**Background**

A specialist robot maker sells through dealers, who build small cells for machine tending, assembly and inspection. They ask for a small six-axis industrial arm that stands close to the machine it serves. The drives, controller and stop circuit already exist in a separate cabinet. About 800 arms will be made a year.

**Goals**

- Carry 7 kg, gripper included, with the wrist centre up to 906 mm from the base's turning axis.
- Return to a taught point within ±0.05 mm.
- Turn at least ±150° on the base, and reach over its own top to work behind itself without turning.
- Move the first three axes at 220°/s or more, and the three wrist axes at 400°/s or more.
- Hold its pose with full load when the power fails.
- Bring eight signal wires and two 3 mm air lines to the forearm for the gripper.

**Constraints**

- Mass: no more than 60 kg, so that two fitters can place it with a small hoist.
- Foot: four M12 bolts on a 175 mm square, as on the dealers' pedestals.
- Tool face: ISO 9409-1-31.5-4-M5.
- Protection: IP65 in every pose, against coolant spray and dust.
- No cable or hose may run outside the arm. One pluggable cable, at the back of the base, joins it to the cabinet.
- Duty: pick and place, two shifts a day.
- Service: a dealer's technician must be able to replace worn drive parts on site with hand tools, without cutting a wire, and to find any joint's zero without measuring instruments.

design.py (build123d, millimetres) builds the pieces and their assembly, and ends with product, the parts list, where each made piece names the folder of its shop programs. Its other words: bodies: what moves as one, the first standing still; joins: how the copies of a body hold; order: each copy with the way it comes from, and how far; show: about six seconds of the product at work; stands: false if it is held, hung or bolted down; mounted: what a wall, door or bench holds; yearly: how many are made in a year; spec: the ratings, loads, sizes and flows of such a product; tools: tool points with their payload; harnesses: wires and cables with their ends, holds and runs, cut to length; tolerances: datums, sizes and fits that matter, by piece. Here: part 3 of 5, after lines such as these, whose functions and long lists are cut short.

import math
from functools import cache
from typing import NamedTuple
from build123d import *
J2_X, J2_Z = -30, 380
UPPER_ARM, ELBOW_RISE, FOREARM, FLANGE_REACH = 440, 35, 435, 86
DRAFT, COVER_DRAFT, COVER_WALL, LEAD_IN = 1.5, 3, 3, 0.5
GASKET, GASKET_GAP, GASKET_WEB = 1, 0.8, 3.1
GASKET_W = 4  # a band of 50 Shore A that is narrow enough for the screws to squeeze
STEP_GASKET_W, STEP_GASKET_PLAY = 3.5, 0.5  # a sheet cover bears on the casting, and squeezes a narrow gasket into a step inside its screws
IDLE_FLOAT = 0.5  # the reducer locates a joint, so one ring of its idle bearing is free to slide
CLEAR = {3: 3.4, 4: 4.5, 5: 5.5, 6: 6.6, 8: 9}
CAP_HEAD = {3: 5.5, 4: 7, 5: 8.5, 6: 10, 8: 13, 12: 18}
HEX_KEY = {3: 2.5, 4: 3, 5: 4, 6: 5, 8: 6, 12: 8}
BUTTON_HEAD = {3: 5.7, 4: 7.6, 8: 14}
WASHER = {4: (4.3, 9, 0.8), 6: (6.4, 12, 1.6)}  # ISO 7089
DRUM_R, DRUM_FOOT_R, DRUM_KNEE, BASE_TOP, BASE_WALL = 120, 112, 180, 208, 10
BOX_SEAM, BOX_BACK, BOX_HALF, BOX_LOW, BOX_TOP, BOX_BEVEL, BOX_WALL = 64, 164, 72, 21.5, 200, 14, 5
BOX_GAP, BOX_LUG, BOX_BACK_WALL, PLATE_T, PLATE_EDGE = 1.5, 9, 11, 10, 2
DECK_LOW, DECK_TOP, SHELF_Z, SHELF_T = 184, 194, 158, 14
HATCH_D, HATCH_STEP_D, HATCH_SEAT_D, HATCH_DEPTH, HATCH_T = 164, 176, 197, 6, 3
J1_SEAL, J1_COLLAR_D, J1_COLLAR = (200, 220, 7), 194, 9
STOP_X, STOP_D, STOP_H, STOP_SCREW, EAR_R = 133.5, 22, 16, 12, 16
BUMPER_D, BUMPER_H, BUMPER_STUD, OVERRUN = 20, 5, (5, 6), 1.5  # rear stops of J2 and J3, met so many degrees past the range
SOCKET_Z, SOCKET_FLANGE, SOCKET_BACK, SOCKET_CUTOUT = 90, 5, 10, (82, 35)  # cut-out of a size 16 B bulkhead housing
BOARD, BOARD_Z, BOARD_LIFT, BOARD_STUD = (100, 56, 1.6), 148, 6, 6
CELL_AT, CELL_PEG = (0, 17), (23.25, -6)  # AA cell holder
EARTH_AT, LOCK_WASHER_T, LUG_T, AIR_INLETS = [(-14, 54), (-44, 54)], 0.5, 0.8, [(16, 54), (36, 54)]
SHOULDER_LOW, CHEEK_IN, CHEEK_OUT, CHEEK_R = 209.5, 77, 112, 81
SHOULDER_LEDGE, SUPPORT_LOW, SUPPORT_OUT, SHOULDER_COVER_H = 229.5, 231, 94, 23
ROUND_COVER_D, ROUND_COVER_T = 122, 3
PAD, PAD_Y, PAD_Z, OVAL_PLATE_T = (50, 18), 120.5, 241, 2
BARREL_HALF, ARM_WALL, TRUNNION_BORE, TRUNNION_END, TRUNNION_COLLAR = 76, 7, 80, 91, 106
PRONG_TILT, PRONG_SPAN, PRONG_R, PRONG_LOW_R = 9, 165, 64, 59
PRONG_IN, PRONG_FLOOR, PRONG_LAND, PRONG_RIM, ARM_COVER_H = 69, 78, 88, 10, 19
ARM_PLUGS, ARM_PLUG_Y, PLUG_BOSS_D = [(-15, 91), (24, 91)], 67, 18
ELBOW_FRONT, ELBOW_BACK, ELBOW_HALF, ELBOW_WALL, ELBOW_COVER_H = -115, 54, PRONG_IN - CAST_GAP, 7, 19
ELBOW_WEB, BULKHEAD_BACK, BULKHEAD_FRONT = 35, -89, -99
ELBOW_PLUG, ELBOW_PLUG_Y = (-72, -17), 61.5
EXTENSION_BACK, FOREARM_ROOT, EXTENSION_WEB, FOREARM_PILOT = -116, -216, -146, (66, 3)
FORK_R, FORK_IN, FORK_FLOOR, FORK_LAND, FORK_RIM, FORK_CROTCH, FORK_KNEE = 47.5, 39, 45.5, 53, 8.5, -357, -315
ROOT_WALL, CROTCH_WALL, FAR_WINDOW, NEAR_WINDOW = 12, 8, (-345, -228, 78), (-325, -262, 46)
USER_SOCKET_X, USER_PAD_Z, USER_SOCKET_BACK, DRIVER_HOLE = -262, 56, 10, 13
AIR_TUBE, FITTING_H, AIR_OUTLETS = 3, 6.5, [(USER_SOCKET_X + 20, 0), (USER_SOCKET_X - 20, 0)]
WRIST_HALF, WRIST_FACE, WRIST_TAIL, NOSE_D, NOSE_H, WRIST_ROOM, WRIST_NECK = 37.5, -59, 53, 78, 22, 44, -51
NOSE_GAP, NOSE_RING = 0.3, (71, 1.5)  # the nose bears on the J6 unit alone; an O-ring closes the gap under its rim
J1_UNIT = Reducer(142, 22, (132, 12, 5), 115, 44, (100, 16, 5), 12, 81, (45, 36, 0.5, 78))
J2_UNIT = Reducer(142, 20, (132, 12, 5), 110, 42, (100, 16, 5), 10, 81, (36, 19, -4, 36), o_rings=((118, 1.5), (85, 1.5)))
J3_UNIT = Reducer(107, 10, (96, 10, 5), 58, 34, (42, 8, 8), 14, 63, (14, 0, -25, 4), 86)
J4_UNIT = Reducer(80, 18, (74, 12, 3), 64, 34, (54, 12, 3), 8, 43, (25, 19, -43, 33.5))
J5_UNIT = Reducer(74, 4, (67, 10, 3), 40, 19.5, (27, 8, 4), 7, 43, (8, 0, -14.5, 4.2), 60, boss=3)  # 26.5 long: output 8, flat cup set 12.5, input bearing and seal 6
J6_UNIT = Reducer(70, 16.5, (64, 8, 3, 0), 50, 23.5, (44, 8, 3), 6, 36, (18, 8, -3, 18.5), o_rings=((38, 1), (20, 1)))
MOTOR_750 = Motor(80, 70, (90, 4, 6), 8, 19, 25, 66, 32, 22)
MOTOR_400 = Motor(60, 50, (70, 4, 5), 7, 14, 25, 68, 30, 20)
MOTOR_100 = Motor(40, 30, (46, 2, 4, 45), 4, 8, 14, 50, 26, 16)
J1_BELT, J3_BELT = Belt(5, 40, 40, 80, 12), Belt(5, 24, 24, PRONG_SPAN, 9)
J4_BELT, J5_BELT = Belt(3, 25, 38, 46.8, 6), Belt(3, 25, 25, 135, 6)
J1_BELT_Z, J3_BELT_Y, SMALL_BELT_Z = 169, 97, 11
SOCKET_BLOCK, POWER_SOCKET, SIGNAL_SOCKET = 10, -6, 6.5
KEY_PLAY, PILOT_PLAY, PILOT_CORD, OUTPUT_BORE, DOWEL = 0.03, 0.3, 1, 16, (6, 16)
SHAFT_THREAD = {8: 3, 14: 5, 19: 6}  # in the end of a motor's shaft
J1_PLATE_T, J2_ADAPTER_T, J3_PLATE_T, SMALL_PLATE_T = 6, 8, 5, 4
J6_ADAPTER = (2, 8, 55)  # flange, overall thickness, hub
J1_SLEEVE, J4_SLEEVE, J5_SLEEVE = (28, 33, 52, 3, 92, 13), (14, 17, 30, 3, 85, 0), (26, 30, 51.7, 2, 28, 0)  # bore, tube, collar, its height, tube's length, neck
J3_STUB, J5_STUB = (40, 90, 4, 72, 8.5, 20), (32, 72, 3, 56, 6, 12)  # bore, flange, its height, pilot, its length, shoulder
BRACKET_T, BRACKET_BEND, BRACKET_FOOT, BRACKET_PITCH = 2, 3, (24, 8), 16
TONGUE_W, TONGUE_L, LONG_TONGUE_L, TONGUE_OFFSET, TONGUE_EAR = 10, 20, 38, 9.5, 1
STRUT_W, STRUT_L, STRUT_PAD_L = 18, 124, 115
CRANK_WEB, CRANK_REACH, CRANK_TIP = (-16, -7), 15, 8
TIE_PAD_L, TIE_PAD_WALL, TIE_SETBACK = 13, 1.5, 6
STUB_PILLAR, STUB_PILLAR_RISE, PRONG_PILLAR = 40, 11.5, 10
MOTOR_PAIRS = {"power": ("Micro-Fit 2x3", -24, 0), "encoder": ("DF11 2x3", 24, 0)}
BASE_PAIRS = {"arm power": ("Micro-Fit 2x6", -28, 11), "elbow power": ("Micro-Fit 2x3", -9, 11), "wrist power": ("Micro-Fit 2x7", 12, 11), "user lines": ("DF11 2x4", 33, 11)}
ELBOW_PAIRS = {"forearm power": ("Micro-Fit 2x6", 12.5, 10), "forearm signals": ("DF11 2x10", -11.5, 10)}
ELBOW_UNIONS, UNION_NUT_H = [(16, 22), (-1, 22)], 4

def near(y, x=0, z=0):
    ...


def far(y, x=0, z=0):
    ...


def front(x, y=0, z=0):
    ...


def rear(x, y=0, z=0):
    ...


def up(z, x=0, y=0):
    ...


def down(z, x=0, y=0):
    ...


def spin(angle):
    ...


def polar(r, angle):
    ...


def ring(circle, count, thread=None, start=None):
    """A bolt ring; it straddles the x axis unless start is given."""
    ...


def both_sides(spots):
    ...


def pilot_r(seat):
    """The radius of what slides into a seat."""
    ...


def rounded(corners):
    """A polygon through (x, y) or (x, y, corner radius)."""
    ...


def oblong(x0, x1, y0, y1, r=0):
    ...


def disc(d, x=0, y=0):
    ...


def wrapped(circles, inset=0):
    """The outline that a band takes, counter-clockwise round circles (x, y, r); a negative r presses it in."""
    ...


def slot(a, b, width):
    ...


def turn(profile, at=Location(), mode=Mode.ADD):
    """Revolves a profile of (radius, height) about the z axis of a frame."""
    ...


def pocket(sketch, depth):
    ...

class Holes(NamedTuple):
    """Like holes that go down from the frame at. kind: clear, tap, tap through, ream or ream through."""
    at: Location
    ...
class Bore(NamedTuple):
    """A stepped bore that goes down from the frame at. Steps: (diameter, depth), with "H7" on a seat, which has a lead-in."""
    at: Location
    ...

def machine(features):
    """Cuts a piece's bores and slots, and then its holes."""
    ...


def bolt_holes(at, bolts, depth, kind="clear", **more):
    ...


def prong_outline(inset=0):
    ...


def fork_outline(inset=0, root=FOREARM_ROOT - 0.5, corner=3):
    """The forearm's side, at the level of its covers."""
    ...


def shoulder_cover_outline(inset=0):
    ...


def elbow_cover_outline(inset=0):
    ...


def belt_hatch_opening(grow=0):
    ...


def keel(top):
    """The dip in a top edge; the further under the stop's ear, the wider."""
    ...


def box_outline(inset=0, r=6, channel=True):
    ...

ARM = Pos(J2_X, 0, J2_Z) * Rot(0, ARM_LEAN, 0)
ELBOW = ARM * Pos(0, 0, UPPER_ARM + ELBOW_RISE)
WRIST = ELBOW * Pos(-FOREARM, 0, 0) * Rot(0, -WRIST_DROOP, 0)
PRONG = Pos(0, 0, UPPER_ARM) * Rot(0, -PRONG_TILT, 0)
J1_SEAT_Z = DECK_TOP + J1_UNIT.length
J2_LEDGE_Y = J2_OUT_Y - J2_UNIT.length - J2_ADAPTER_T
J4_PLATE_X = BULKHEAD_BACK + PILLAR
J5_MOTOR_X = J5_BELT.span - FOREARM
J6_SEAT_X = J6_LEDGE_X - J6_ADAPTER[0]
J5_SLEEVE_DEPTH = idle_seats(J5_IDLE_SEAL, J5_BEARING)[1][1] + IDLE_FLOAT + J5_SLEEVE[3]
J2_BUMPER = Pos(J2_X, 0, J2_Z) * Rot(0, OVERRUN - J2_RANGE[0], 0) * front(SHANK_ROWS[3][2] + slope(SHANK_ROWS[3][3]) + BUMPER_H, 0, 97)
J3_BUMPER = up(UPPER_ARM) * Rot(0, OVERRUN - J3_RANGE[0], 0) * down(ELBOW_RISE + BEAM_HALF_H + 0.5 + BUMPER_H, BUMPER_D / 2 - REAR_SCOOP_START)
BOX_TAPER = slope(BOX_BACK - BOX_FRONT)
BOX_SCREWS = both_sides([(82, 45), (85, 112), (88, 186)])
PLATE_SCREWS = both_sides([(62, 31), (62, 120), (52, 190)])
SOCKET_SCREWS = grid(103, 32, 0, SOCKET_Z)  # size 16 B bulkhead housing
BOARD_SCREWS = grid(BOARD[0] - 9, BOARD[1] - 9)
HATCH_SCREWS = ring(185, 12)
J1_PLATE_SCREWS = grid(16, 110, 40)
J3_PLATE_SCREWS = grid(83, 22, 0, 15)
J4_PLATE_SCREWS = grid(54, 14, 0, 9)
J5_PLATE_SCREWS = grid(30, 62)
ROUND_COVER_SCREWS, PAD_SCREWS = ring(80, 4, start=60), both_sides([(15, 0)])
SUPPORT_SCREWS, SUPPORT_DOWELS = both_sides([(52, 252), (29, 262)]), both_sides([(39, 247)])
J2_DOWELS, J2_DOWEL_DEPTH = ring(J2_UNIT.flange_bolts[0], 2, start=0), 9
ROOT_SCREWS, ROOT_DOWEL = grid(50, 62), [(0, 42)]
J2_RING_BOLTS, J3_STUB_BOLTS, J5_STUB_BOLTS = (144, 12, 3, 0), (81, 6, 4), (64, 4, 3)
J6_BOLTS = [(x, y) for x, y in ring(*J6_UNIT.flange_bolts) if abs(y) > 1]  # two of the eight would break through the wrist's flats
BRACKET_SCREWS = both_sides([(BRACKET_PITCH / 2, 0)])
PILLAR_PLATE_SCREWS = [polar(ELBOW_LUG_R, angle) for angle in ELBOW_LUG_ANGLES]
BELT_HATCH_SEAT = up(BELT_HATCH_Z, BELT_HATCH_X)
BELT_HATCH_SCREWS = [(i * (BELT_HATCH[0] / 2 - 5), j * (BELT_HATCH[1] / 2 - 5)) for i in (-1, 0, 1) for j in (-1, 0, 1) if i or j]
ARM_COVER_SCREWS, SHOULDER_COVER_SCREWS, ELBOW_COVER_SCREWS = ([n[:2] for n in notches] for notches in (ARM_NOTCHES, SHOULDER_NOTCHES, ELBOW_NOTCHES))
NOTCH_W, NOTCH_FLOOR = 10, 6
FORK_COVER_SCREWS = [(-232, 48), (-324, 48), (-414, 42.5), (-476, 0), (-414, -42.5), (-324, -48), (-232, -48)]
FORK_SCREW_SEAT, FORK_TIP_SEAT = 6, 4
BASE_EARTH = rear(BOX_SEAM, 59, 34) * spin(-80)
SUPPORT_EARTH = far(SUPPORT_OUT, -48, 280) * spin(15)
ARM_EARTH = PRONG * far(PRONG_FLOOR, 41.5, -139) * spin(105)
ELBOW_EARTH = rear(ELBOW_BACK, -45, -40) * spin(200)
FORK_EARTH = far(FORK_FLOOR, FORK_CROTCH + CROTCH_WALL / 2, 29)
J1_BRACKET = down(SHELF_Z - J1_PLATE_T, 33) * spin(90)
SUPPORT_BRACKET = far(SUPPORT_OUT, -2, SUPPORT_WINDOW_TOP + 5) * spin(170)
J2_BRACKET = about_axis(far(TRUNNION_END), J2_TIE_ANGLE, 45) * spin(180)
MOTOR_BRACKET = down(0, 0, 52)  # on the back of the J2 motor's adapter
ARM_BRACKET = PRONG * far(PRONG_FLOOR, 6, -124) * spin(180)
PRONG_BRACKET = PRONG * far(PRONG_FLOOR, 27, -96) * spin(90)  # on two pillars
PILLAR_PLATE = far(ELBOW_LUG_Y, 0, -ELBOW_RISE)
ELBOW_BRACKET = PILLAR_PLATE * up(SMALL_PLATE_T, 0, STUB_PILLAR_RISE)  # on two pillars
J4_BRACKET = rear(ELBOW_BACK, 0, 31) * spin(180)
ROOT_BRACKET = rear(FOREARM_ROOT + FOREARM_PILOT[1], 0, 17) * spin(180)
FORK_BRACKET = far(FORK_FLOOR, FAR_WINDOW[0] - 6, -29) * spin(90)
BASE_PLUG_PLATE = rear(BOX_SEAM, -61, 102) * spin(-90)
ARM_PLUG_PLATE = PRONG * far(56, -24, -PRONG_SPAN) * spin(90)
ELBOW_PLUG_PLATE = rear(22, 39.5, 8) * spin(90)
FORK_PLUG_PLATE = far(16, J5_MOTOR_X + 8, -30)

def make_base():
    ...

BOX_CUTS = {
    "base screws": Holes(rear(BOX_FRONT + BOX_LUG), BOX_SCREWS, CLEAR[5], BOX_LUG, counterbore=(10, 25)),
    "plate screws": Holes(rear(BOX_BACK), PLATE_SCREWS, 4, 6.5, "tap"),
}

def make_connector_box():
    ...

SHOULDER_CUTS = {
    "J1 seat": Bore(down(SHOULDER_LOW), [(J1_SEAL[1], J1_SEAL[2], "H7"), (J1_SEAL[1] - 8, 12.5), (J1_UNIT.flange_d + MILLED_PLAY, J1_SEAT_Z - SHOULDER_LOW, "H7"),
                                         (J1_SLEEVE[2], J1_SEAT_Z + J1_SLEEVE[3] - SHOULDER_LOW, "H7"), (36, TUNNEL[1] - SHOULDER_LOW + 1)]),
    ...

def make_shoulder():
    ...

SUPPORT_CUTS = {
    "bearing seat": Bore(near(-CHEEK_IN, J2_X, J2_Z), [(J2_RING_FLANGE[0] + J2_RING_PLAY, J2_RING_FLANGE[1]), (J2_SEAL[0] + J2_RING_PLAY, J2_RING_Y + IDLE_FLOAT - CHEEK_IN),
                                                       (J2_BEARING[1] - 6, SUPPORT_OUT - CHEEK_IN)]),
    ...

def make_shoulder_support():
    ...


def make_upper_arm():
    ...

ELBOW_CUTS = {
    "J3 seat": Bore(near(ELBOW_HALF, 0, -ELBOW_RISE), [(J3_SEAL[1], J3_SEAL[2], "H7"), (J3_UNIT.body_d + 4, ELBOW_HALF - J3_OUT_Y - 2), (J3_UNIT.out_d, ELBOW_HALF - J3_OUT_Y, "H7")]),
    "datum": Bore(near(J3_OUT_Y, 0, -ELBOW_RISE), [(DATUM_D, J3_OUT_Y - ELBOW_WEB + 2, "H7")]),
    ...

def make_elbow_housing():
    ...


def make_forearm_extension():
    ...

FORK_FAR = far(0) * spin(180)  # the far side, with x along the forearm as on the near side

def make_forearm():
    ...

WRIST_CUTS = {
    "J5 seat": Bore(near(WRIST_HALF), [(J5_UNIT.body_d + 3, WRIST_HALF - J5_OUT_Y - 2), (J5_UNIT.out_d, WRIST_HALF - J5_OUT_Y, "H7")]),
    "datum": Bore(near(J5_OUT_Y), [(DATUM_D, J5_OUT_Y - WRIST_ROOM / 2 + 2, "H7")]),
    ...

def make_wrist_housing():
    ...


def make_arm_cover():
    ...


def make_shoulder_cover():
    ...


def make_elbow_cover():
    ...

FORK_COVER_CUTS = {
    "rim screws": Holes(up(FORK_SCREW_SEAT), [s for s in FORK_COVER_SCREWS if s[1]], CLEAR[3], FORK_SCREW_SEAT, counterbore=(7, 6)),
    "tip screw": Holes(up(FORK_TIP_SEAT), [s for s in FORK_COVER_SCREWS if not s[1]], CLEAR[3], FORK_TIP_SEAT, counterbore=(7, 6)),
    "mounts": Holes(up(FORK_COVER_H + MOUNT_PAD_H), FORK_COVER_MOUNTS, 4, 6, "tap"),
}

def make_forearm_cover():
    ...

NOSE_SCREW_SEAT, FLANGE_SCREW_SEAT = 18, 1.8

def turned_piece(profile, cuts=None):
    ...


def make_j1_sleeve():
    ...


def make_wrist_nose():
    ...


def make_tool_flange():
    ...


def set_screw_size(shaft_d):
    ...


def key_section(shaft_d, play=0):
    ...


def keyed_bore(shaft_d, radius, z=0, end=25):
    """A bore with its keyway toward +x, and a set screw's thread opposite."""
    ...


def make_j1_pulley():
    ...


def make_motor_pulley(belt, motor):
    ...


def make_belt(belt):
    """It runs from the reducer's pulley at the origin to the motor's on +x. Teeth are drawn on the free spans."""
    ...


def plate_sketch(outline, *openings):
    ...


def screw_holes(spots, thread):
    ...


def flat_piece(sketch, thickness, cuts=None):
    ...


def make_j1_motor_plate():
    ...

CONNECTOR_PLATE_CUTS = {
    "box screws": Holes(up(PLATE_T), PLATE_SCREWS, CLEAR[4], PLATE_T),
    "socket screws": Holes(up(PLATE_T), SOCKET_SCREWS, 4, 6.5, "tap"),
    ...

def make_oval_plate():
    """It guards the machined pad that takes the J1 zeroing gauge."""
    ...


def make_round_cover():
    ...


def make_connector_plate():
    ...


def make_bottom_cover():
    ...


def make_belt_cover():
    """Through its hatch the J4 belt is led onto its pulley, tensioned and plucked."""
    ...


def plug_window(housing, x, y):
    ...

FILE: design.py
def pairs_sketch(outline, pairs, *openings):
    """The panel housings of plug pairs snap into its windows."""
    return plate_sketch(outline, *[plug_window(*pair) for pair in pairs.values()], *openings, *screw_holes(BRACKET_SCREWS, 3))


def plug_plate_sketch():
    return pairs_sketch(oblong(-32, 32, -6.5, 6.5, 4), MOTOR_PAIRS)


def base_plug_plate_sketch():
    return pairs_sketch(oblong(-42, 42, -4, 18, 3), BASE_PAIRS)


def elbow_plug_plate_sketch():
    return pairs_sketch(rounded([(-26, -5, 3), (26, -5, 3), (26, 30, 5), (-7, 30, 5), (-26, 17, 3)]), ELBOW_PAIRS, *[disc(10.2, x, y) for x, y in ELBOW_UNIONS])


def make_plug_plate():
    return flat_piece(plug_plate_sketch(), BRACKET_T)


def make_base_plug_plate():
    return flat_piece(base_plug_plate_sketch(), BRACKET_T)


def make_elbow_plug_plate():
    return flat_piece(elbow_plug_plate_sketch(), BRACKET_T)


def tongue(start, end, width):
    """The strip that a bundle is tied to; the ears at its tip keep the pad and the tie on."""
    half = width / 2
    return [(half, start), (half, end - 3), (half + TONGUE_EAR, end - 3, 0.5), (half + TONGUE_EAR, end, 1)]


def bracket_sketch(length, width=TONGUE_W):
    half, edge = BRACKET_FOOT[0] / 2, BRACKET_FOOT[1] / 2
    return plate_sketch(rounded(both_sides([(half, -edge, 2), (half, edge, 2), *tongue(edge, length, width)])), *screw_holes(BRACKET_SCREWS, 3))


def make_flat_bracket():
    return flat_piece(bracket_sketch(TONGUE_L), BRACKET_T)


def crank_sketch():
    """Its tongue lies across the radius, at the end of a loop round a joint."""
    (back, throat), half, edge = CRANK_WEB, BRACKET_FOOT[0] / 2, BRACKET_FOOT[1] / 2
    finger = [(y, CRANK_REACH - x, *r) for x, y, *r in both_sides(tongue(throat, CRANK_TIP, TONGUE_W))]
    outline = [(back, -edge, 3), (half, -edge, 3), (half, edge, 3), (throat, edge, 1), *finger[:-1], (back, CRANK_REACH + TONGUE_W / 2, 6)]
    return plate_sketch(rounded(outline), *screw_holes(BRACKET_SCREWS, 3))


def pillar_plate_sketch():
    return wrapped([*[(x, STUB_PILLAR_RISE, 3.5) for x, _ in sorted(BRACKET_SCREWS)], *[(x, y, 3.2) for x, y in PILLAR_PLATE_SCREWS]])


PILLAR_PLATE_CUTS = {"pillars": Holes(up(SMALL_PLATE_T, 0, STUB_PILLAR_RISE), BRACKET_SCREWS, 3, SMALL_PLATE_T, "tap through"),
                     "screws": Holes(up(SMALL_PLATE_T), PILLAR_PLATE_SCREWS, CLEAR[3], SMALL_PLATE_T)}


def make_pillar_plate():
    return flat_piece(pillar_plate_sketch(), SMALL_PLATE_T, PILLAR_PLATE_CUTS)


def make_crank_bracket():
    return flat_piece(crank_sketch(), BRACKET_T)


def angle_bracket(height, width=TONGUE_W):
    t, start, rise = BRACKET_T, TONGUE_OFFSET - BRACKET_T / 2 - BRACKET_BEND, BRACKET_BEND + BRACKET_T
    with BuildPart() as bracket:
        extrude(bracket_sketch(TONGUE_L, width), t, dir=(0, 0, 1))
        extrude(oblong(-20, 20, start, 40), t, mode=Mode.SUBTRACT)
        revolve(far(start) * oblong(-width / 2, width / 2, 0, t), Axis((0, start, rise), (1, 0, 0)), 90)
        extrude(far(start + BRACKET_BEND) * rounded(both_sides(tongue(rise, height, width))), t)
    return bracket.part


def make_short_bracket():
    return angle_bracket(TONGUE_L)


def make_long_bracket():
    return angle_bracket(LONG_TONGUE_L)


def make_cable_strut():
    """It holds the harness low in the base, so that J1 twists a long stretch of it."""
    return angle_bracket(STRUT_L, STRUT_W)


def gasket_sketch(outline, opening, spots, thread):
    with BuildSketch() as sketch:
        add(outline)
        add(opening, mode=Mode.SUBTRACT)
        with Locations(spots):
            Circle(CLEAR[thread] / 2 + GASKET_WEB)
            Circle(CLEAR[thread] / 2, mode=Mode.SUBTRACT)
    return sketch.sketch.face()


def box_gasket_outline(inset=0):
    """It runs through the box's screws, and along its sill and roof."""
    top = BOX_TOP - inset
    return rounded(both_sides([(78 - 0.6 * inset, BOX_LOW + inset, 6), (87 - inset, 38 + inset / 4, 8), (93 - inset, top, 8 - inset), *keel(top)]))


GASKETS = {
    "bottom": lambda: plate_sketch(disc(HATCH_STEP_D - 2 * STEP_GASKET_PLAY), disc(HATCH_STEP_D - 2 * (STEP_GASKET_PLAY + STEP_GASKET_W))),
    "box": lambda: gasket_sketch(box_gasket_outline(), box_gasket_outline(GASKET_W), BOX_SCREWS, 5),
    "plate": lambda: gasket_sketch(box_outline(BOX_TAPER, 4), box_outline(BOX_TAPER + GASKET_W, 2), PLATE_SCREWS, 4),
    "shoulder": lambda: gasket_sketch(shoulder_cover_outline(), shoulder_cover_outline(GASKET_W), SHOULDER_COVER_SCREWS, 4),
    "arm": lambda: gasket_sketch(prong_outline(), prong_outline(GASKET_W), ARM_COVER_SCREWS, 4),
    "elbow": lambda: gasket_sketch(elbow_cover_outline(), elbow_cover_outline(GASKET_W), ELBOW_COVER_SCREWS, 4),
    "belt": lambda: plate_sketch(belt_hatch_opening(STEP_GASKET_W), belt_hatch_opening()),
    "forearm": lambda: gasket_sketch(fork_outline(), fork_outline(5.5, corner=4), FORK_COVER_SCREWS, 3),
}


def make_bottom_gasket():
    return flat_piece(GASKETS["bottom"](), GASKET)


def make_box_gasket():
    return flat_piece(GASKETS["box"](), GASKET)


def make_plate_gasket():
    return flat_piece(GASKETS["plate"](), GASKET)


def make_shoulder_gasket():
    return flat_piece(GASKETS["shoulder"](), GASKET)


def make_arm_gasket():
    return flat_piece(GASKETS["arm"](), GASKET)


def make_elbow_gasket():
    return flat_piece(GASKETS["elbow"](), GASKET)


def make_belt_gasket():
    return flat_piece(GASKETS["belt"](), GASKET)


def make_forearm_gasket():
    return flat_piece(GASKETS["forearm"](), GASKET)


def make_encoder_board():
    w, h, t = BOARD
    pegs = [Pos(CELL_AT) * spin(angle) * disc(2.6, *CELL_PEG) for angle in (0, 180)]
    return flat_piece(plate_sketch(oblong(-w / 2, w / 2, -h / 2, h / 2), *pegs, *[disc(3.2, x, y) for x, y in BOARD_SCREWS]), t)


# ================================================================ bought motors
def motor_outline(motor, notched=True):
    circle, _, thread = motor.bolts[:3]
    with BuildSketch() as outline:
        Rectangle(motor.frame, motor.frame)
        Circle(circle / 2 + thread + 0.5, mode=Mode.INTERSECT)
        if notched:
            add([slot(polar(circle / 2, a), polar(circle, a), CAP_HEAD[thread] + 3) for a in range(45, 360, 90)], mode=Mode.SUBTRACT)
    return outline.sketch.face()


def make_stator(motor, sockets=True):
    with BuildPart() as stator:
        extrude(motor_outline(motor, False), motor.flange_h, dir=(0, 0, -1))
        extrude(motor_outline(motor), motor.stator_l, dir=(0, 0, -1))
        turn([(0, 0), (pilot_r(motor.pilot), 0), (pilot_r(motor.pilot), 2.5), (motor.pilot / 2 - LEAD_IN, 3), (0, 3)])
        turn([(0, 3), (motor.shaft_d / 2 + 0.02, 3), (motor.shaft_d / 2 + 0.02, -10), (motor.frame / 4 + 0.5, -10),
              (motor.frame / 4 + 0.5, -motor.stator_l), (0, -motor.stator_l)], mode=Mode.SUBTRACT)
        machine({"bolts": bolt_holes(up(0), motor.bolts, motor.flange_h)})
        if sockets:
            mouth = socket_mouth(motor)
            extrude(mouth * oblong(-13, 13, -SOCKET_BLOCK / 2, SOCKET_BLOCK / 2), 16)
            extrude(mouth * oblong(POWER_SOCKET - 5.2, POWER_SOCKET + 5.2, -3.7, 3.7), 6.3, mode=Mode.SUBTRACT)  # Micro-Fit 2x3
            extrude(mouth * oblong(SIGNAL_SOCKET - 4.6, SIGNAL_SOCKET + 4.6, -2.3, 2.3), 3.3, mode=Mode.SUBTRACT)  # JST GH 6
    return stator.part


def socket_mouth(motor):
    return up(-motor.stator_l, 0, (motor.frame + SOCKET_BLOCK) / 2)


def shaft_thread(motor):
    size = SHAFT_THREAD[motor.shaft_d]
    return Holes(up(motor.shaft_l), [(0, 0)], size, 2 * size, "tap")


def make_rotor(motor):
    """Shaft with its key, magnets, brake disc and encoder disc."""
    r, magnets, brake, end = motor.shaft_d / 2 - 0.01, motor.frame / 4, -motor.stator_l - 4, -motor.stator_l - motor.brake_l
    with BuildPart() as rotor:
        turn([(0, motor.shaft_l), (r - LEAD_IN, motor.shaft_l), (r, motor.shaft_l - LEAD_IN), (r, -10.2), (magnets, -10.2), (magnets, 0.2 - motor.stator_l),
              (r, 0.2 - motor.stator_l), (r, brake), (motor.frame / 3, brake), (motor.frame / 3, brake - 3), (r, brake - 3),
              (r, end - 4), (13, end - 4), (13, end - 5), (0, end - 5)])
        extrude(up(motor.shaft_l / 2 - 1) * key_section(motor.shaft_d), motor.shaft_l / 2)
        machine({"end": shaft_thread(motor)})
    return rotor.part


def make_brake(motor):
    with BuildPart() as brake:
        extrude(up(-motor.stator_l) * motor_outline(motor), motor.brake_l, dir=(0, 0, -1))
        pocket(up(-motor.stator_l) * disc(motor.shaft_d + 0.04), motor.brake_l)
        pocket(up(-motor.stator_l - 3.8) * disc(2 * motor.frame / 3 + 1), 3.4)
    return brake.part


def make_encoder(motor):
    r = min(motor.frame / 2 - 2, 22)
    with BuildPart() as encoder:
        turn([(15, 0), (r, 0), (r, -motor.encoder_l, 3), (0, -motor.encoder_l), (0, -7), (15, -7)], up(-motor.stator_l - motor.brake_l))
    return encoder.part


# ================================================================ bought strain-wave units
def race(r, z):
    """The vee of a crossed-roller bearing, from below."""
    return [(r, z - 1.5), (r + 1.5, z), (r, z + 1.5)]


def output_holes(unit):
    return bolt_holes(up(unit.length), unit.out_bolts, unit.out_depth, "tap through")


def ring_groove(ring_size, at):
    bore, cord = ring_size
    r = (bore + cord) / 2
    turn([(r - 0.7 * cord, 0), (r + 0.7 * cord, 0), (r + 0.7 * cord, -0.8 * cord), (r - 0.7 * cord, -0.8 * cord)], at, Mode.SUBTRACT)


def make_hat_flexspline(unit):
    """With the outer ring of the output bearing."""
    r, bearing, cup, top = pilot_r(unit.flange_d), unit.out_d / 2 + 0.02, unit.spline_d / 2, unit.length - 5
    cover = [(cup - 0.8, 2), (unit.shaft[0] / 2 + 0.02, 2), (unit.shaft[0] / 2 + 0.02, 0)] if not unit.o_rings else [(cup - 0.8, 0)]
    with BuildPart() as spline:
        turn([(r - LEAD_IN, 0), (r, LEAD_IN), (r, unit.flange_h), (bearing, unit.flange_h), *race(bearing, unit.flange_h / 2 + 1)[::-1],
              (bearing, 2), (cup, 2), (cup, top), (cup - 0.8, top), *cover])
        machine({"bolts": bolt_holes(up(unit.flange_h), unit.flange_bolts, unit.flange_h)})
        if unit.o_rings:
            ring_groove(unit.o_rings[0], down(0))
    return spline.part


def make_hat_circular_spline(unit):
    """With the inner ring of the output bearing."""
    r, teeth, top = unit.out_d / 2 - 0.015, unit.spline_d / 2 + 0.1, unit.length
    bore = OUTPUT_BORE / 2 if unit.o_rings else unit.shaft[0] / 2 + 0.02
    with BuildPart() as spline:
        turn([(teeth, 2.5), (r, 2.5), *race(r, unit.flange_h / 2 + 1), (r, top - LEAD_IN), (r - LEAD_IN, top), (bore, top), (bore, top - 3), (teeth, top - 3)])
        machine({"bolts": output_holes(unit)})
        if unit.o_rings:
            ring_groove(unit.o_rings[1], up(top))
    return spline.part


def hub_screw_z(unit):
    return unit.length / 6


def make_hat_wave_generator(unit, shaft_end=None):
    """On a hollow shaft with a key for the pulley, or on a keyed hub whose shoulder a screw draws against the end of the motor's shaft."""
    d, bore, z0, z1 = unit.shaft
    cam, top = unit.spline_d - 1.66, unit.length - 5
    with BuildPart() as generator:
        extrude(up(z0) * disc(d - 0.02), z1 - z0)
        extrude(up(top) * disc(cam), -unit.spline_d / 6)
        if unit.o_rings:
            keyed_bore(bore, d / 2, hub_screw_z(unit), shaft_end)
            size = SHAFT_THREAD[bore]
            machine({"end screw": Holes(up(shaft_end + size), [(0, 0)], CLEAR[size], size, counterbore=(bore, top - shaft_end - size))})
        else:
            extrude(up(z0 if z0 < 0 else z1 - 16) * key_section(d), 8 if z0 < 0 else 16)
            extrude(up(z0) * disc(bore), z1 - z0, mode=Mode.SUBTRACT)
    return generator.part


def cup_floor(unit):
    return unit.length - unit.out_depth - 1


def cup_mouth(unit):
    return 3 - unit.flange_h


def tail_journal(unit):
    """Radius and end of the input shaft's second bearing, in the output flange."""
    return unit.shaft[0] / 2 - 1.5, cup_floor(unit) + 4


def make_cup_circular_spline(unit):
    """With the housing, the outer ring of the output bearing and the input's bearing."""
    shaft, body, bearing, teeth = unit.shaft[0] / 2 + 0.02, pilot_r(unit.body_d), unit.out_d / 2 + 0.02, unit.spline_d / 2 + 0.1
    back, end = -unit.flange_h, unit.length - 3
    boss = [(body - 2, back - unit.boss), (body - 2, back)] * bool(unit.boss)
    with BuildPart() as spline:
        turn([(shaft, back - unit.boss), *boss, (unit.flange_d / 2, back), (unit.flange_d / 2, 0), (body, 0), (body, end - 1), (body - LEAD_IN, end), (bearing, end),
              *race(bearing, end - 3)[::-1], (bearing, cup_floor(unit)), (teeth, cup_floor(unit)), (teeth, cup_mouth(unit)), (shaft, cup_mouth(unit))])
        machine({"bolts": bolt_holes(up(0), unit.flange_bolts, unit.flange_h)})
    return spline.part


def make_cup_flexspline(unit):
    """With the output flange."""
    r, cup, floor, rim = unit.out_d / 2 - 0.015, unit.spline_d / 2, cup_floor(unit) - 0.2, cup_mouth(unit) + 0.3
    journal, end = tail_journal(unit)
    with BuildPart() as spline:
        turn([(0, end + 0.5), (journal + 0.03, end + 0.5), (journal + 0.03, floor - 0.8), (cup - 0.6, floor - 0.8), (cup - 0.6, rim), (cup, rim), (cup, floor), (r, floor),
              *race(r, unit.length - 6), (r, unit.length - LEAD_IN), (r - LEAD_IN, unit.length), (0, unit.length)])
        machine({"bolts": output_holes(unit)})
    return spline.part


def make_cup_wave_generator(unit):
    (d, _, z0, z1), (journal, end) = unit.shaft, tail_journal(unit)
    with BuildPart() as generator:
        extrude(up(z0) * disc(d - 0.02), z1 - z0)
        extrude(up(z1) * disc(unit.spline_d - 1.26), cup_mouth(unit) + 0.2 - z1)
        extrude(up(z1) * disc(2 * journal), end - z1)
        extrude(up(z0) * key_section(d), d - 1.5)
    return generator.part


# ================================================================ standard parts
def make_bearing_ring(size, outer, pressed=False):
    bore, outside, width = size
    middle = (bore + outside) / 4 + (0.02 if outer else -0.02)
    edge, ease = (outside / 2 + (0.007 if pressed else -0.01), -0.3) if outer else (bore / 2, 0.3)
    return turned_piece([(middle, 0), *race(middle, width / 2), (middle, width), (edge + ease, width), (edge, width - 0.3), (edge, 0.3), (edge + ease, 0)])


def make_lip_seal(size):
    shaft, outside, width = size
    r, case = shaft / 2, outside / 2 + 0.1
    return turned_piece([(r + 1.5, 0), (case, 0), (case, width), (case - 2, width), (case - 2, 1.5), (r + 3, 1.5), (r + 1.5, width - 1), (r - 0.2, width - 2), (r - 0.2, width - 2.6)])


@cache
def make_screw(name):
    standard, size = name.split(" M")
    d, length = (float(v) for v in size.split("x"))
    r, cap = d / 2, CAP_HEAD[d] / 2
    head, top = {
        "ISO4762": ([(r, 0), (cap, 0), (cap, 0.9 * d), (cap - 0.1 * d, d)], d),
        "DIN7984": ([(r, 0), (cap, 0), (cap, 0.5 * d), (cap - 1, 0.5 * d + 1)], 0.5 * d + 1),
        "ISO7380": ([(r, 0), (BUTTON_HEAD.get(d, 0) / 2, 0), (BUTTON_HEAD.get(d, 0) / 2, 0.1 * d), (0.7 * d, 0.4 * d), (0.42 * d, 0.55 * d)], 0.55 * d),
        "ISO10642": ([(r, -0.62 * d), (1.12 * d, 0)], 0),
        "ISO4026": ([(r, 0)], 0),
    }[standard]
    key = HEX_KEY[d] * {"ISO4762": 1, "DIN7984": 1, "ISO4026": 0.62}.get(standard, 0.82)
    with BuildPart() as screw:
        turn([(0, -length), (r - 0.12 * d, -length), (r, 0.12 * d - length), *head, (0, top)])
        with BuildSketch(Plane.XY.offset(top)):
            RegularPolygon(key / 2, 6, major_radius=False)
        extrude(amount=-0.45 * d, mode=Mode.SUBTRACT)
    return screw.part


def make_o_ring(size):
    bore, cord = size
    with BuildPart() as o_ring:
        Torus((bore + cord) / 2, cord / 2)
    return o_ring.part


def ring_seat(size):
    return up(-0.4 * size[1])


def make_pilot_ring(motor):
    size = motor.pilot, PILOT_CORD
    return down(0) * ring_seat(size) * make_o_ring(size)


def make_washer(thread):
    bore, outside, height = WASHER[thread]
    return turned_piece([(bore / 2, 0), (outside / 2, 0), (outside / 2, height), (bore / 2, height)])


def make_hole_plug():
    """Its bead springs out behind the wall."""
    r, back = DRIVER_HOLE / 2 + 0.2, -CROTCH_WALL - 1
    return turned_piece([(0, back - 3), (r - 1, back - 3), (r + 0.5, back), (r, back + 0.5), (r, 0), (r + 1.3, 0), (r + 1.3, 1), (0, 1)])


def make_dowel(d, length):
    c = d / 12
    return turned_piece([(0, 0), (d / 2 - c, 0), (d / 2, 2 * c), (d / 2, length - 2 * c), (d / 2 - c, length), (0, length)])


def make_tie_pad(width=TONGUE_W, length=TIE_PAD_L):
    """A rubber cap, as it is stretched over the tip and the ears of a tongue that ends at y = 0."""
    half = width / 2 + TONGUE_EAR + 1
    with BuildPart() as pad:
        extrude(up(-TIE_PAD_WALL) * rounded(both_sides([(half, -length), (half, TIE_PAD_WALL, 2.5)])), BRACKET_T + 2 * TIE_PAD_WALL)
        fillet([e for e in pad.edges().filter_by(Plane.XY) if e.center().Y > 1 - length], TIE_PAD_WALL)
        extrude(up(0.05) * rounded(both_sides(tongue(-length, 0, width))), BRACKET_T - 0.1, mode=Mode.SUBTRACT)
    return pad.part


def make_pillar(thread, height, stud):
    """A hexagon spacer with a stud below z = 0 and a thread on top."""
    with BuildPart() as pillar:
        with BuildSketch():
            RegularPolygon(CAP_HEAD[thread] / 2, 6, major_radius=False)
        extrude(amount=height)
        extrude(disc(thread), -stud)
        pocket(up(height) * disc(thread), 2 * thread - 1)
    return pillar.part


def make_earth_lock_washer():
    with BuildPart() as washer:
        with BuildSketch():
            Circle(4)
            Circle(2.15, mode=Mode.SUBTRACT)
            with PolarLocations(4, 10):
                Rectangle(1.8, 0.8, mode=Mode.SUBTRACT)
        extrude(amount=LOCK_WASHER_T)
    return washer.part


def make_stop_buffer():
    bore = STOP_SCREW / 2 + 0.1
    return turned_piece([(bore, 0), (STOP_D / 2, 0), (STOP_D / 2, STOP_H, 1), (bore, STOP_H)])


def make_bumper():
    r, stud = BUMPER_STUD[0] / 2, BUMPER_STUD[1]
    return turned_piece([(0, -stud), (r, -stud), (r, 0), (BUMPER_D / 2, 0), (BUMPER_D / 2, BUMPER_H, 1.5), (0, BUMPER_H)])


def make_main_socket():
    """Size 16 B bulkhead housing with its 72-way crimp insert; z = 0 is the panel."""
    w, h = SOCKET_CUTOUT
    with BuildPart() as socket:
        extrude(oblong(-56.5, 56.5, -21.5, 21.5, 4), SOCKET_FLANGE)
        extrude(oblong(-46.5, 46.5, -19.5, 19.5, 5), 27)
        extrude(oblong(1 - w / 2, w / 2 - 1, 0.5 - h / 2, h / 2 - 0.5, 2), -SOCKET_BACK)
        pocket(up(27) * oblong(-43.5, 43.5, -17, 17, 3), 16)
        extrude([up(11) * disc(1.6, *socket_pin(k)) for k in range(1, 73)], 9)
        for side in (front, rear):  # pins for the hood's levers
            extrude(side(0, 0, 17) * disc(6), 51)
        machine({"screws": Holes(up(SOCKET_FLANGE, 0, -SOCKET_Z), SOCKET_SCREWS, CLEAR[4], SOCKET_FLANGE)})
    return socket.part


def socket_pin(number):
    column, row = divmod(number - 1, 6)
    return (column - 5.5) * 5, (row - 2.5) * 4.5


def make_air_fitting():
    """It takes a tube at each end; z = 0 is the panel."""
    with BuildPart() as fitting:
        with BuildSketch():
            RegularPolygon(6, 6, major_radius=False)
        extrude(amount=3)
        turn([(0, -USER_SOCKET_BACK), (5, -USER_SOCKET_BACK), (5, 3), (4.2, 3), (4.2, FITTING_H, 0.6), (0, FITTING_H)])
        machine({"outer end": Bore(up(FITTING_H), [(AIR_TUBE, 6), (2, 11)]), "inner end": Bore(down(-USER_SOCKET_BACK), [(AIR_TUBE, 6)])})
    return fitting.part


def make_union_nut():
    with BuildPart() as nut:
        with BuildSketch():
            RegularPolygon(6.5, 6, major_radius=False)
            Circle(5, mode=Mode.SUBTRACT)
        extrude(amount=UNION_NUT_H)
    return nut.part


def make_user_socket():
    """M12 panel socket on an M16 x 1.5 thread, with its cap; z = 0 is the panel."""
    with BuildPart() as socket:
        with BuildSketch():
            RegularPolygon(9.5, 6, major_radius=False)
        extrude(amount=4)
        turn([(0, -USER_SOCKET_BACK), (8, -USER_SOCKET_BACK), (8, 4), (7.5, 4), (7.5, 9, 1), (0, 9)])
    return socket.part


# ================================================================ where the pieces stand
FLIP = Rot(0, 180, 0)
HEAD = ARM * PRONG
J1, J2, J3 = down(J1_SEAT_Z), ARM * near(J2_LEDGE_Y + J2_ADAPTER_T), HEAD * far(-PRONG_FLOOR)
J4, J5, J6 = ELBOW * front(BULKHEAD_FRONT), ELBOW * far(-FORK_FLOOR, -FOREARM), WRIST * front(J6_SEAT_X)
J1_PLATE, J3_PLATE = up(SHELF_Z - J1_PLATE_T, J1_BELT.span), HEAD * near(PRONG_FLOOR, 0, -PRONG_SPAN)
J4_PLATE, J5_PLATE = ELBOW * front(J4_PLATE_X + SMALL_PLATE_T, 0, -J4_BELT.span), ELBOW * near(FORK_FLOOR, J5_MOTOR_X) * spin(-90)
M1, M2, M3, M4, M5, M6 = J1_PLATE, J2 * up(-J2_ADAPTER_T), J3_PLATE * spin(180), J4_PLATE, J5_PLATE, J6 * up(-J6_ADAPTER[1])
J1_WHEEL, J1_PINION = J1 * up(J1_SEAT_Z - J1_BELT_Z), up(J1_BELT_Z, J1_BELT.span)
J3_WHEEL, J3_PINION = J3 * up(PRONG_FLOOR - J3_BELT_Y), M3 * up(J3_BELT_Y - PRONG_FLOOR)
J4_WHEEL, J4_PINION = J4 * up(BULKHEAD_FRONT - J4_PLATE_X - SMALL_PLATE_T + SMALL_BELT_Z), M4 * up(SMALL_BELT_Z)
J5_WHEEL, J5_PINION = J5 * up(-SMALL_BELT_Z), M5 * up(SMALL_BELT_Z)
J3_IDLE, J5_IDLE = HEAD * far(PRONG_FLOOR), ELBOW * far(FORK_FLOOR, -FOREARM)
J2_RACE, J3_RACE, J5_RACE = ARM * near(-TRUNNION_END), J3_IDLE * down(-J3_STUB[5] - IDLE_FLOAT), J5_IDLE * down(-J5_STUB[5] - IDLE_FLOAT)
ARM_DOWELS = [ARM * near(J2_LEDGE_Y - J2_DOWEL_DEPTH) * Pos(spot) for spot in J2_DOWELS]
J2_SHAFT_END, J6_SHAFT_END = MOTOR_750.shaft_l - J2_ADAPTER_T, MOTOR_100.shaft_l - J6_ADAPTER[1]
J5_GUIDE = WRIST * near(J5_SLEEVE_DEPTH - J5_SLEEVE[3] - WRIST_HALF)
BELT_LAND = ELBOW * BELT_HATCH_SEAT
HATCH, PANEL, CHEEK = down(HATCH_DEPTH), rear(BOX_BACK), near(CHEEK_OUT - ROUND_COVER_T, J2_X, J2_Z)
ZERO_PAD, SHOULDER_LAND, ELBOW_LAND = near(PAD_Y, 0, PAD_Z), far(SUPPORT_OUT, J2_X, J2_Z), ELBOW * rear(ELBOW_BACK)
ARM_LANDS = [HEAD * side(PRONG_LAND) for side in (near, far)]
FORK_LANDS = [ELBOW * side * up(FORK_LAND) for side in (near(0), FORK_FAR)]
ON_GASKET, IN_STEP, SQUEEZED = up(GASKET_GAP), up(-GASKET_GAP), up((GASKET_GAP - GASKET) / 2)
MAIN_SOCKET, USER_SOCKET = PANEL * up(GASKET_GAP + PLATE_T, 0, SOCKET_Z), ELBOW * up(USER_PAD_Z, USER_SOCKET_X)
AIR_FITTINGS = [*[PANEL * up(GASKET_GAP + PLATE_T, *spot) for spot in AIR_INLETS], *[ELBOW * up(USER_PAD_Z, *spot) for spot in AIR_OUTLETS],
                *[ELBOW * ELBOW_PLUG_PLATE * up(BRACKET_T, *spot) for spot in ELBOW_UNIONS]]
BOARD_FOOT = front(BOX_BACK + GASKET_GAP, 0, BOARD_Z)
PLATE_EARTHS = [front(BOX_BACK + GASKET_GAP, *spot) for spot in EARTH_AT]
LINK_EARTHS = {"base": BASE_EARTH, "shoulder": SUPPORT_EARTH, "upper arm": ARM * ARM_EARTH, "elbow": ELBOW * ELBOW_EARTH, "forearm": ELBOW * FORK_EARTH}
NOSE, FLANGE = WRIST * front(WRIST_FACE), J6 * up(J6_UNIT.length)
OVER = up(BRACKET_T) * FLIP  # a bracket whose tongue reaches in past the edge that it is screwed to
LONG_BRACKETS = [ELBOW * ROOT_BRACKET * OVER, M2 * MOTOR_BRACKET]
FLAT_BRACKETS = [SUPPORT_BRACKET, ELBOW * FORK_BRACKET]
CRANK_SEATS = [ARM * PRONG_BRACKET * up(PRONG_PILLAR), ELBOW * ELBOW_BRACKET * up(STUB_PILLAR)]
CRANK_BRACKETS = [CRANK_SEATS[0] * OVER, CRANK_SEATS[1]]  # both tips point into the loop
SHORT_BRACKETS = [ARM * J2_BRACKET * OVER, ARM * ARM_BRACKET * OVER, ELBOW * J4_BRACKET * OVER]

PLUG_PLATES = {"Plug plate-1": (ARM * ARM_PLUG_PLATE, MOTOR_PAIRS), "Plug plate-2": (ELBOW * FORK_PLUG_PLATE * spin(180), MOTOR_PAIRS),
               "Base plug plate-1": (BASE_PLUG_PLATE, BASE_PAIRS), "Elbow plug plate-1": (ELBOW * ELBOW_PLUG_PLATE, ELBOW_PAIRS)}


def bent_tip(at, height):
    """The tip of a bent tongue: y points along it, and z out of its outer face."""
    return at * far(TONGUE_OFFSET - BRACKET_T / 2, 0, height)


# Every tongue has a pad on its tip.
TONGUE_TIPS = {**{f"Long bracket-{k}": bent_tip(at, LONG_TONGUE_L) for k, at in enumerate(LONG_BRACKETS, 1)},
               **{f"Flat bracket-{k}": at * Pos(0, TONGUE_L) for k, at in enumerate(FLAT_BRACKETS, 1)},
               **{f"Crank bracket-{k}": at * Pos(CRANK_TIP, CRANK_REACH) * spin(-90) for k, at in enumerate(CRANK_BRACKETS, 1)},
               **{f"Short bracket-{k}": bent_tip(at, TONGUE_L) for k, at in enumerate(SHORT_BRACKETS, 1)}}
PADS = {bracket: (f"Tie pad-{k}", tip) for k, (bracket, tip) in enumerate(TONGUE_TIPS.items(), 1)} | {"Cable strut-1": ("Strut pad-1", bent_tip(J1_BRACKET, STRUT_L))}


class Screws(NamedTuple):
    """Like screws whose heads, or their washers, bear on the frame at."""
    size: str
    body: str
    at: Location
    spots: list = [(0, 0)]


def set_screw(body, hub, shaft_d):
    d, length = set_screw_size(shaft_d)
    return Screws(f"ISO4026 M{d}x{length}", body, hub * front(0.01 - shaft_d / 2 - length))


def motor_screws(size, body, at, motor):
    return Screws(size, body, at * down(-motor.flange_h), [(x, -y) for x, y in ring(*motor.bolts)])


def bracket_screws(body, at):
    return Screws("ISO7380 M3x6", body, at * up(BRACKET_T), BRACKET_SCREWS)


SCREWS = {
    "J1 flange screw": Screws("ISO4762 M5x30", "shoulder", J1 * up(J1_UNIT.flange_h), ring(*J1_UNIT.flange_bolts)),
    "J1 spline screw": Screws("ISO4762 M5x20", "base", down(DECK_LOW), ring(*J1_UNIT.out_bolts)),
    "J2 flange screw": Screws("ISO4762 M5x40", "upper arm", J2 * up(J2_UNIT.flange_h), ring(*J2_UNIT.flange_bolts)),
    "J2 output screw": Screws("ISO4762 M5x16", "shoulder", SHOULDER_CUTS["J2 bolts"].at, ring(*J2_UNIT.out_bolts)),
    "J3 flange screw": Screws("ISO4762 M5x18", "upper arm", J3 * down(-J3_UNIT.flange_h), ring(*J3_UNIT.flange_bolts)),
    "J3 output screw": Screws("ISO4762 M8x20", "elbow", ELBOW * ELBOW_CUTS["J3 bolts"].at, ring(*J3_UNIT.out_bolts)),
    "J4 flange screw": Screws("ISO4762 M3x25", "elbow", J4 * up(J4_UNIT.flange_h), ring(*J4_UNIT.flange_bolts)),
    "J4 output screw": Screws("ISO4762 M3x20", "forearm", ELBOW * front(EXTENSION_WEB), ring(*J4_UNIT.out_bolts)),
    "J5 flange screw": Screws("ISO4762 M3x10", "forearm", J5 * down(-J5_UNIT.flange_h), ring(*J5_UNIT.flange_bolts)),
    "J5 output screw": Screws("ISO10642 M4x10", "wrist", WRIST * WRIST_CUTS["J5 bolts"].at, ring(*J5_UNIT.out_bolts)),
    "J6 flange screw": Screws("ISO4762 M3x30", "wrist", NOSE * up(NOSE_SCREW_SEAT), J6_BOLTS),
    "J6 output screw": Screws("ISO7380 M3x6", "flange", FLANGE * up(FLANGE_SCREW_SEAT), ring(*J6_UNIT.out_bolts)),
    "J1 motor screw": motor_screws("ISO4762 M6x14", "base", M1, MOTOR_750),
    "J2 motor screw": motor_screws("ISO4762 M6x14", "upper arm", M2, MOTOR_750),
    "J3 motor screw": motor_screws("ISO4762 M5x12", "upper arm", M3, MOTOR_400),
    "J4 motor screw": motor_screws("ISO4762 M4x8", "elbow", M4, MOTOR_100),
    "J5 motor screw": motor_screws("ISO4762 M4x8", "forearm", M5, MOTOR_100),
    "J6 motor screw": motor_screws("ISO4762 M4x10", "wrist", M6, MOTOR_100),
    "J1 plate screw": Screws("ISO4762 M6x16", "base", down(SHELF_Z - J1_PLATE_T), J1_PLATE_SCREWS),
    "J3 plate screw": Screws("ISO4762 M4x12", "upper arm", J3_PLATE * up(J3_PLATE_T), J3_PLATE_SCREWS),
    "J4 plate screw": Screws("ISO4762 M4x10", "elbow", ELBOW * rear(J4_PLATE_X + SMALL_PLATE_T), J4_PLATE_SCREWS),
    "J5 plate screw": Screws("ISO4762 M4x10", "forearm", ELBOW * near(FORK_FLOOR + SMALL_PLATE_T, J5_MOTOR_X), J5_PLATE_SCREWS),
    "J1 pulley set screw": set_screw("J1 input", J1_WHEEL, J1_UNIT.shaft[0]),
    "J3 pulley set screw": set_screw("J3 input", J3_WHEEL, J3_UNIT.shaft[0]),
    "J4 pulley set screw": set_screw("J4 input", J4_WHEEL, J4_UNIT.shaft[0]),
    "J5 pulley set screw": set_screw("J5 input", J5_WHEEL, J5_UNIT.shaft[0]),
    "J1 motor set screw": set_screw("J1 rotor", J1_PINION, MOTOR_750.shaft_d),
    "J2 motor set screw": set_screw("J2 rotor", J2 * up(hub_screw_z(J2_UNIT)), MOTOR_750.shaft_d),
    "J3 motor set screw": set_screw("J3 rotor", J3_PINION, MOTOR_400.shaft_d),
    "J4 motor set screw": set_screw("J4 rotor", J4_PINION, MOTOR_100.shaft_d),
    "J5 motor set screw": set_screw("J5 rotor", J5_PINION, MOTOR_100.shaft_d),
    "J6 motor set screw": set_screw("J6 rotor", J6 * up(hub_screw_z(J6_UNIT)), MOTOR_100.shaft_d),
    "J2 shaft screw": Screws("ISO4762 M6x16", "J2 rotor", J2 * up(J2_SHAFT_END + SHAFT_THREAD[MOTOR_750.shaft_d])),
    "J6 shaft screw": Screws("ISO4762 M3x8", "J6 rotor", J6 * up(J6_SHAFT_END + SHAFT_THREAD[MOTOR_100.shaft_d])),
    "Support screw": Screws("ISO4762 M8x20", "shoulder", SUPPORT_CUTS["shoulder screws"].at, SUPPORT_SCREWS),
    "J2 ring screw": Screws("ISO4762 M3x14", "shoulder", SUPPORT_CUTS["ring screws"].at, ring(*J2_RING_BOLTS)),
    "J3 stub screw": Screws("ISO4762 M4x12", "upper arm", J3_IDLE * up(J3_STUB[2]), ring(*J3_STUB_BOLTS)),
    "J5 stub screw": Screws("ISO7380 M3x8", "forearm", J5_IDLE * up(J5_STUB[2]), ring(*J5_STUB_BOLTS)),
    "Forearm screw": Screws("ISO4762 M6x25", "forearm", ELBOW * front(FOREARM_ROOT - ROOT_WALL), ROOT_SCREWS),
    "Stop screw": Screws(f"DIN7984 M{STOP_SCREW}x30", "base", up(BASE_TOP + STOP_H, STOP_X)),
    "Arm blanking screw": Screws("ISO7380 M8x10", "upper arm", ARM * near(ARM_PLUG_Y), ARM_PLUGS),
    "Elbow blanking screw": Screws("ISO7380 M8x10", "elbow", ELBOW * ELBOW_CUTS["lifting thread"].at, [ELBOW_PLUG]),
    "J1 bracket screw": bracket_screws("base", J1_BRACKET),
    "Support bracket screw": bracket_screws("shoulder", SUPPORT_BRACKET),
    "J2 bracket screw": bracket_screws("upper arm", ARM * J2_BRACKET),
    "Motor bracket screw": bracket_screws("upper arm", M2 * MOTOR_BRACKET),
    "Arm bracket screw": bracket_screws("upper arm", ARM * ARM_BRACKET),
    "Prong bracket screw": bracket_screws("upper arm", CRANK_SEATS[0]),
    "Elbow bracket screw": bracket_screws("elbow", CRANK_SEATS[1]),
    "Pillar plate screw": Screws("ISO7380 M3x10", "elbow", ELBOW * PILLAR_PLATE * up(SMALL_PLATE_T), PILLAR_PLATE_SCREWS),
    "J4 bracket screw": bracket_screws("elbow", ELBOW * J4_BRACKET),
    "Root bracket screw": bracket_screws("forearm", ELBOW * ROOT_BRACKET),
    "Fork bracket screw": bracket_screws("forearm", ELBOW * FORK_BRACKET),
    "Base plug plate screw": bracket_screws("base", BASE_PLUG_PLATE),
    "Arm plug plate screw": bracket_screws("upper arm", ARM * ARM_PLUG_PLATE),
    "Elbow plug plate screw": bracket_screws("elbow", ELBOW * ELBOW_PLUG_PLATE),
    "Fork plug plate screw": bracket_screws("forearm", ELBOW * FORK_PLUG_PLATE),
    "Bottom cover screw": Screws("ISO7380 M4x10", "base", HATCH * up(HATCH_T), HATCH_SCREWS),
    "Box screw": Screws("ISO4762 M5x18", "base", BOX_CUTS["base screws"].at, BOX_SCREWS),
    "Connector plate screw": Screws("ISO7380 M4x16", "base", PANEL * up(GASKET_GAP + PLATE_T), PLATE_SCREWS),
    "Socket screw": Screws("ISO4762 M4x10", "base", PANEL * up(GASKET_GAP + PLATE_T + SOCKET_FLANGE), SOCKET_SCREWS),
    "Board screw": Screws("ISO4762 M3x6", "base", BOARD_FOOT * up(BOARD_LIFT + BOARD[2]), BOARD_SCREWS),
    "Earth screw": Screws("ISO4762 M4x6", "base", PANEL * down(GASKET_GAP - LOCK_WASHER_T - LUG_T), CONNECTOR_PLATE_CUTS["earth"].spots),
    **{f"{link.capitalize()} earth screw": Screws("ISO4762 M4x8", link, at * up(LOCK_WASHER_T + LUG_T)) for link, at in LINK_EARTHS.items()},
    "Belt cover screw": Screws("ISO7380 M3x8", "elbow", BELT_LAND * up(HATCH_T), BELT_HATCH_SCREWS),
    "Round cover screw": Screws("ISO10642 M3x10", "shoulder", CHEEK * up(ROUND_COVER_T), ROUND_COVER_SCREWS),
    "Oval plate screw": Screws("ISO7380 M4x8", "shoulder", ZERO_PAD * up(OVAL_PLATE_T), PAD_SCREWS),
    "Shoulder cover screw": Screws("ISO4762 M4x14", "shoulder", SHOULDER_LAND * ON_GASKET * up(NOTCH_FLOOR), SHOULDER_COVER_SCREWS),
    "Elbow cover screw": Screws("ISO4762 M4x14", "elbow", ELBOW_LAND * ON_GASKET * up(NOTCH_FLOOR), ELBOW_COVER_SCREWS),
}
for hand, arm_land, fork_land in zip(("Near", "Far"), ARM_LANDS, FORK_LANDS):
    SCREWS[f"{hand} arm cover screw"] = Screws("ISO4762 M4x14", "upper arm", arm_land * ON_GASKET * up(NOTCH_FLOOR), ARM_COVER_SCREWS)
    SCREWS[f"{hand} forearm cover screw"] = Screws("ISO4762 M3x12", "forearm", fork_land * ON_GASKET * up(FORK_SCREW_SEAT), FORK_COVER_CUTS["rim screws"].spots)
    SCREWS[f"{hand} forearm tip screw"] = Screws("ISO4762 M3x10", "forearm", fork_land * ON_GASKET * up(FORK_TIP_SEAT), FORK_COVER_CUTS["tip screw"].spots)
# Screws in slots or on a cast face have a washer of this size.
WASHED = {"J1 plate screw": 6, "J3 plate screw": 4, "J4 plate screw": 4, "J5 plate screw": 4, "Forearm screw": 6}


def screws(name):
    size, _, at, spots = SCREWS[name]
    lift = WASHER[WASHED[name]][2] if name in WASHED else 0
    return [at * Pos(x, y, lift) * make_screw(size) for x, y in spots]


def washers(name):
    return [SCREWS[name].at * Pos(x, y) * make_washer(WASHED[name]) for x, y in SCREWS[name].spots]


def each(places, piece):
    return [place * piece for place in places]


if __name__ == "__main__":
    assembly = Compound(children=[
        Location() * make_base(),  # Base-1
        Location() * make_connector_box(),  # Connector box-1
        rear(BOX_SEAM) * SQUEEZED * make_box_gasket(),  # Box gasket-1
        PANEL * SQUEEZED * make_plate_gasket(),  # Plate gasket-1
        PANEL * ON_GASKET * make_connector_plate(),  # Connector plate-1
        MAIN_SOCKET * make_main_socket(),  # Main socket-1
        *each([*PLATE_EARTHS, *LINK_EARTHS.values()], make_earth_lock_washer()),  # Earth lock washer
        *each(AIR_FITTINGS, make_air_fitting()),  # Air fitting
        *each([BOARD_FOOT * Pos(x, y) for x, y in BOARD_SCREWS], make_pillar(3, BOARD_LIFT, BOARD_STUD)),  # Board pillar
        BOARD_FOOT * up(BOARD_LIFT) * make_encoder_board(),  # Encoder board-1
        HATCH * IN_STEP * SQUEEZED * make_bottom_gasket(),  # Bottom gasket-1
        HATCH * make_bottom_cover(),  # Bottom cover-1
        up(BASE_TOP, STOP_X) * make_stop_buffer(),  # Stop buffer-1
        *each([J2_BUMPER, ARM * J3_BUMPER], make_bumper()),  # Bumper
        Location() * make_shoulder(),  # Shoulder-1
        Location() * make_shoulder_support(),  # Shoulder support-1
        CHEEK * make_round_cover(),  # Round cover-1
        ZERO_PAD * make_oval_plate(),  # Oval plate-1
        SHOULDER_LAND * SQUEEZED * make_shoulder_gasket(),  # Shoulder gasket-1
        SHOULDER_LAND * ON_GASKET * make_shoulder_cover(),  # Shoulder cover-1
        ARM * make_upper_arm(),  # Upper arm-1
        *each([land * SQUEEZED for land in ARM_LANDS], make_arm_gasket()),  # Arm gasket
        *each([land * ON_GASKET for land in ARM_LANDS], make_arm_cover()),  # Arm cover
        ELBOW * make_elbow_housing(),  # Elbow housing-1
        ELBOW_LAND * SQUEEZED * make_elbow_gasket(),  # Elbow gasket-1
        ELBOW_LAND * ON_GASKET * make_elbow_cover(),  # Elbow cover-1
        BELT_LAND * IN_STEP * SQUEEZED * make_belt_gasket(),  # Belt gasket-1
        BELT_LAND * make_belt_cover(),  # Belt cover-1
        ELBOW * make_forearm_extension(),  # Forearm extension-1
        ELBOW * make_forearm(),  # Forearm-1
        *each([land * SQUEEZED for land in FORK_LANDS], make_forearm_gasket()),  # Forearm gasket
        *each([land * ON_GASKET for land in FORK_LANDS], make_forearm_cover()),  # Forearm cover
        USER_SOCKET * make_user_socket(),  # User socket-1
        WRIST * make_wrist_housing(),  # Wrist housing-1
        NOSE * make_wrist_nose(),  # Wrist nose-1
        NOSE * down(0) * ring_seat(NOSE_RING) * make_o_ring(NOSE_RING),  # Nose O-ring-1
        FLANGE * make_tool_flange(),  # Tool flange-1
        *each([M1, M2], make_stator(MOTOR_750)),  # Large motor stator
        *each([M1, M2], make_rotor(MOTOR_750)),  # Large motor rotor
        *each([M1, M2], make_brake(MOTOR_750)),  # Large motor brake
        *each([M1, M2], make_encoder(MOTOR_750)),  # Large motor encoder
        M3 * make_stator(MOTOR_400),  # Medium motor stator-1
        M3 * make_rotor(MOTOR_400),  # Medium motor rotor-1
        M3 * make_brake(MOTOR_400),  # Medium motor brake-1
        M3 * make_encoder(MOTOR_400),  # Medium motor encoder-1
        *each([M4, M5], make_stator(MOTOR_100)),  # Small motor stator
        *each([M4, M5], make_rotor(MOTOR_100)),  # Small motor rotor
        *each([M4, M5], make_brake(MOTOR_100)),  # Small motor brake
        *each([M4, M5], make_encoder(MOTOR_100)),  # Small motor encoder
        M6 * make_stator(MOTOR_100, sockets=False),  # Wrist motor stator-1
        M6 * make_rotor(MOTOR_100),  # Wrist motor rotor-1
        M6 * make_brake(MOTOR_100),  # Wrist motor brake-1
        M6 * make_encoder(MOTOR_100),  # Wrist motor encoder-1
        J1 * make_hat_flexspline(J1_UNIT),  # J1 flexspline-1
        J1 * make_hat_circular_spline(J1_UNIT),  # J1 circular spline-1
        J1 * make_hat_wave_generator(J1_UNIT),  # J1 wave generator-1
        J1_WHEEL * make_j1_pulley(),  # J1 pulley-1
        J1_PINION * make_motor_pulley(J1_BELT, MOTOR_750),  # J1 motor pulley-1
        J1_WHEEL * make_belt(J1_BELT),  # J1 belt-1
        J1_PLATE * make_j1_motor_plate(),  # J1 motor plate-1
        up(J1_SEAT_Z) * make_j1_sleeve(),  # J1 sleeve-1
        down(SHOULDER_LOW + J1_SEAL[2]) * make_lip_seal(J1_SEAL),  # J1 seal-1
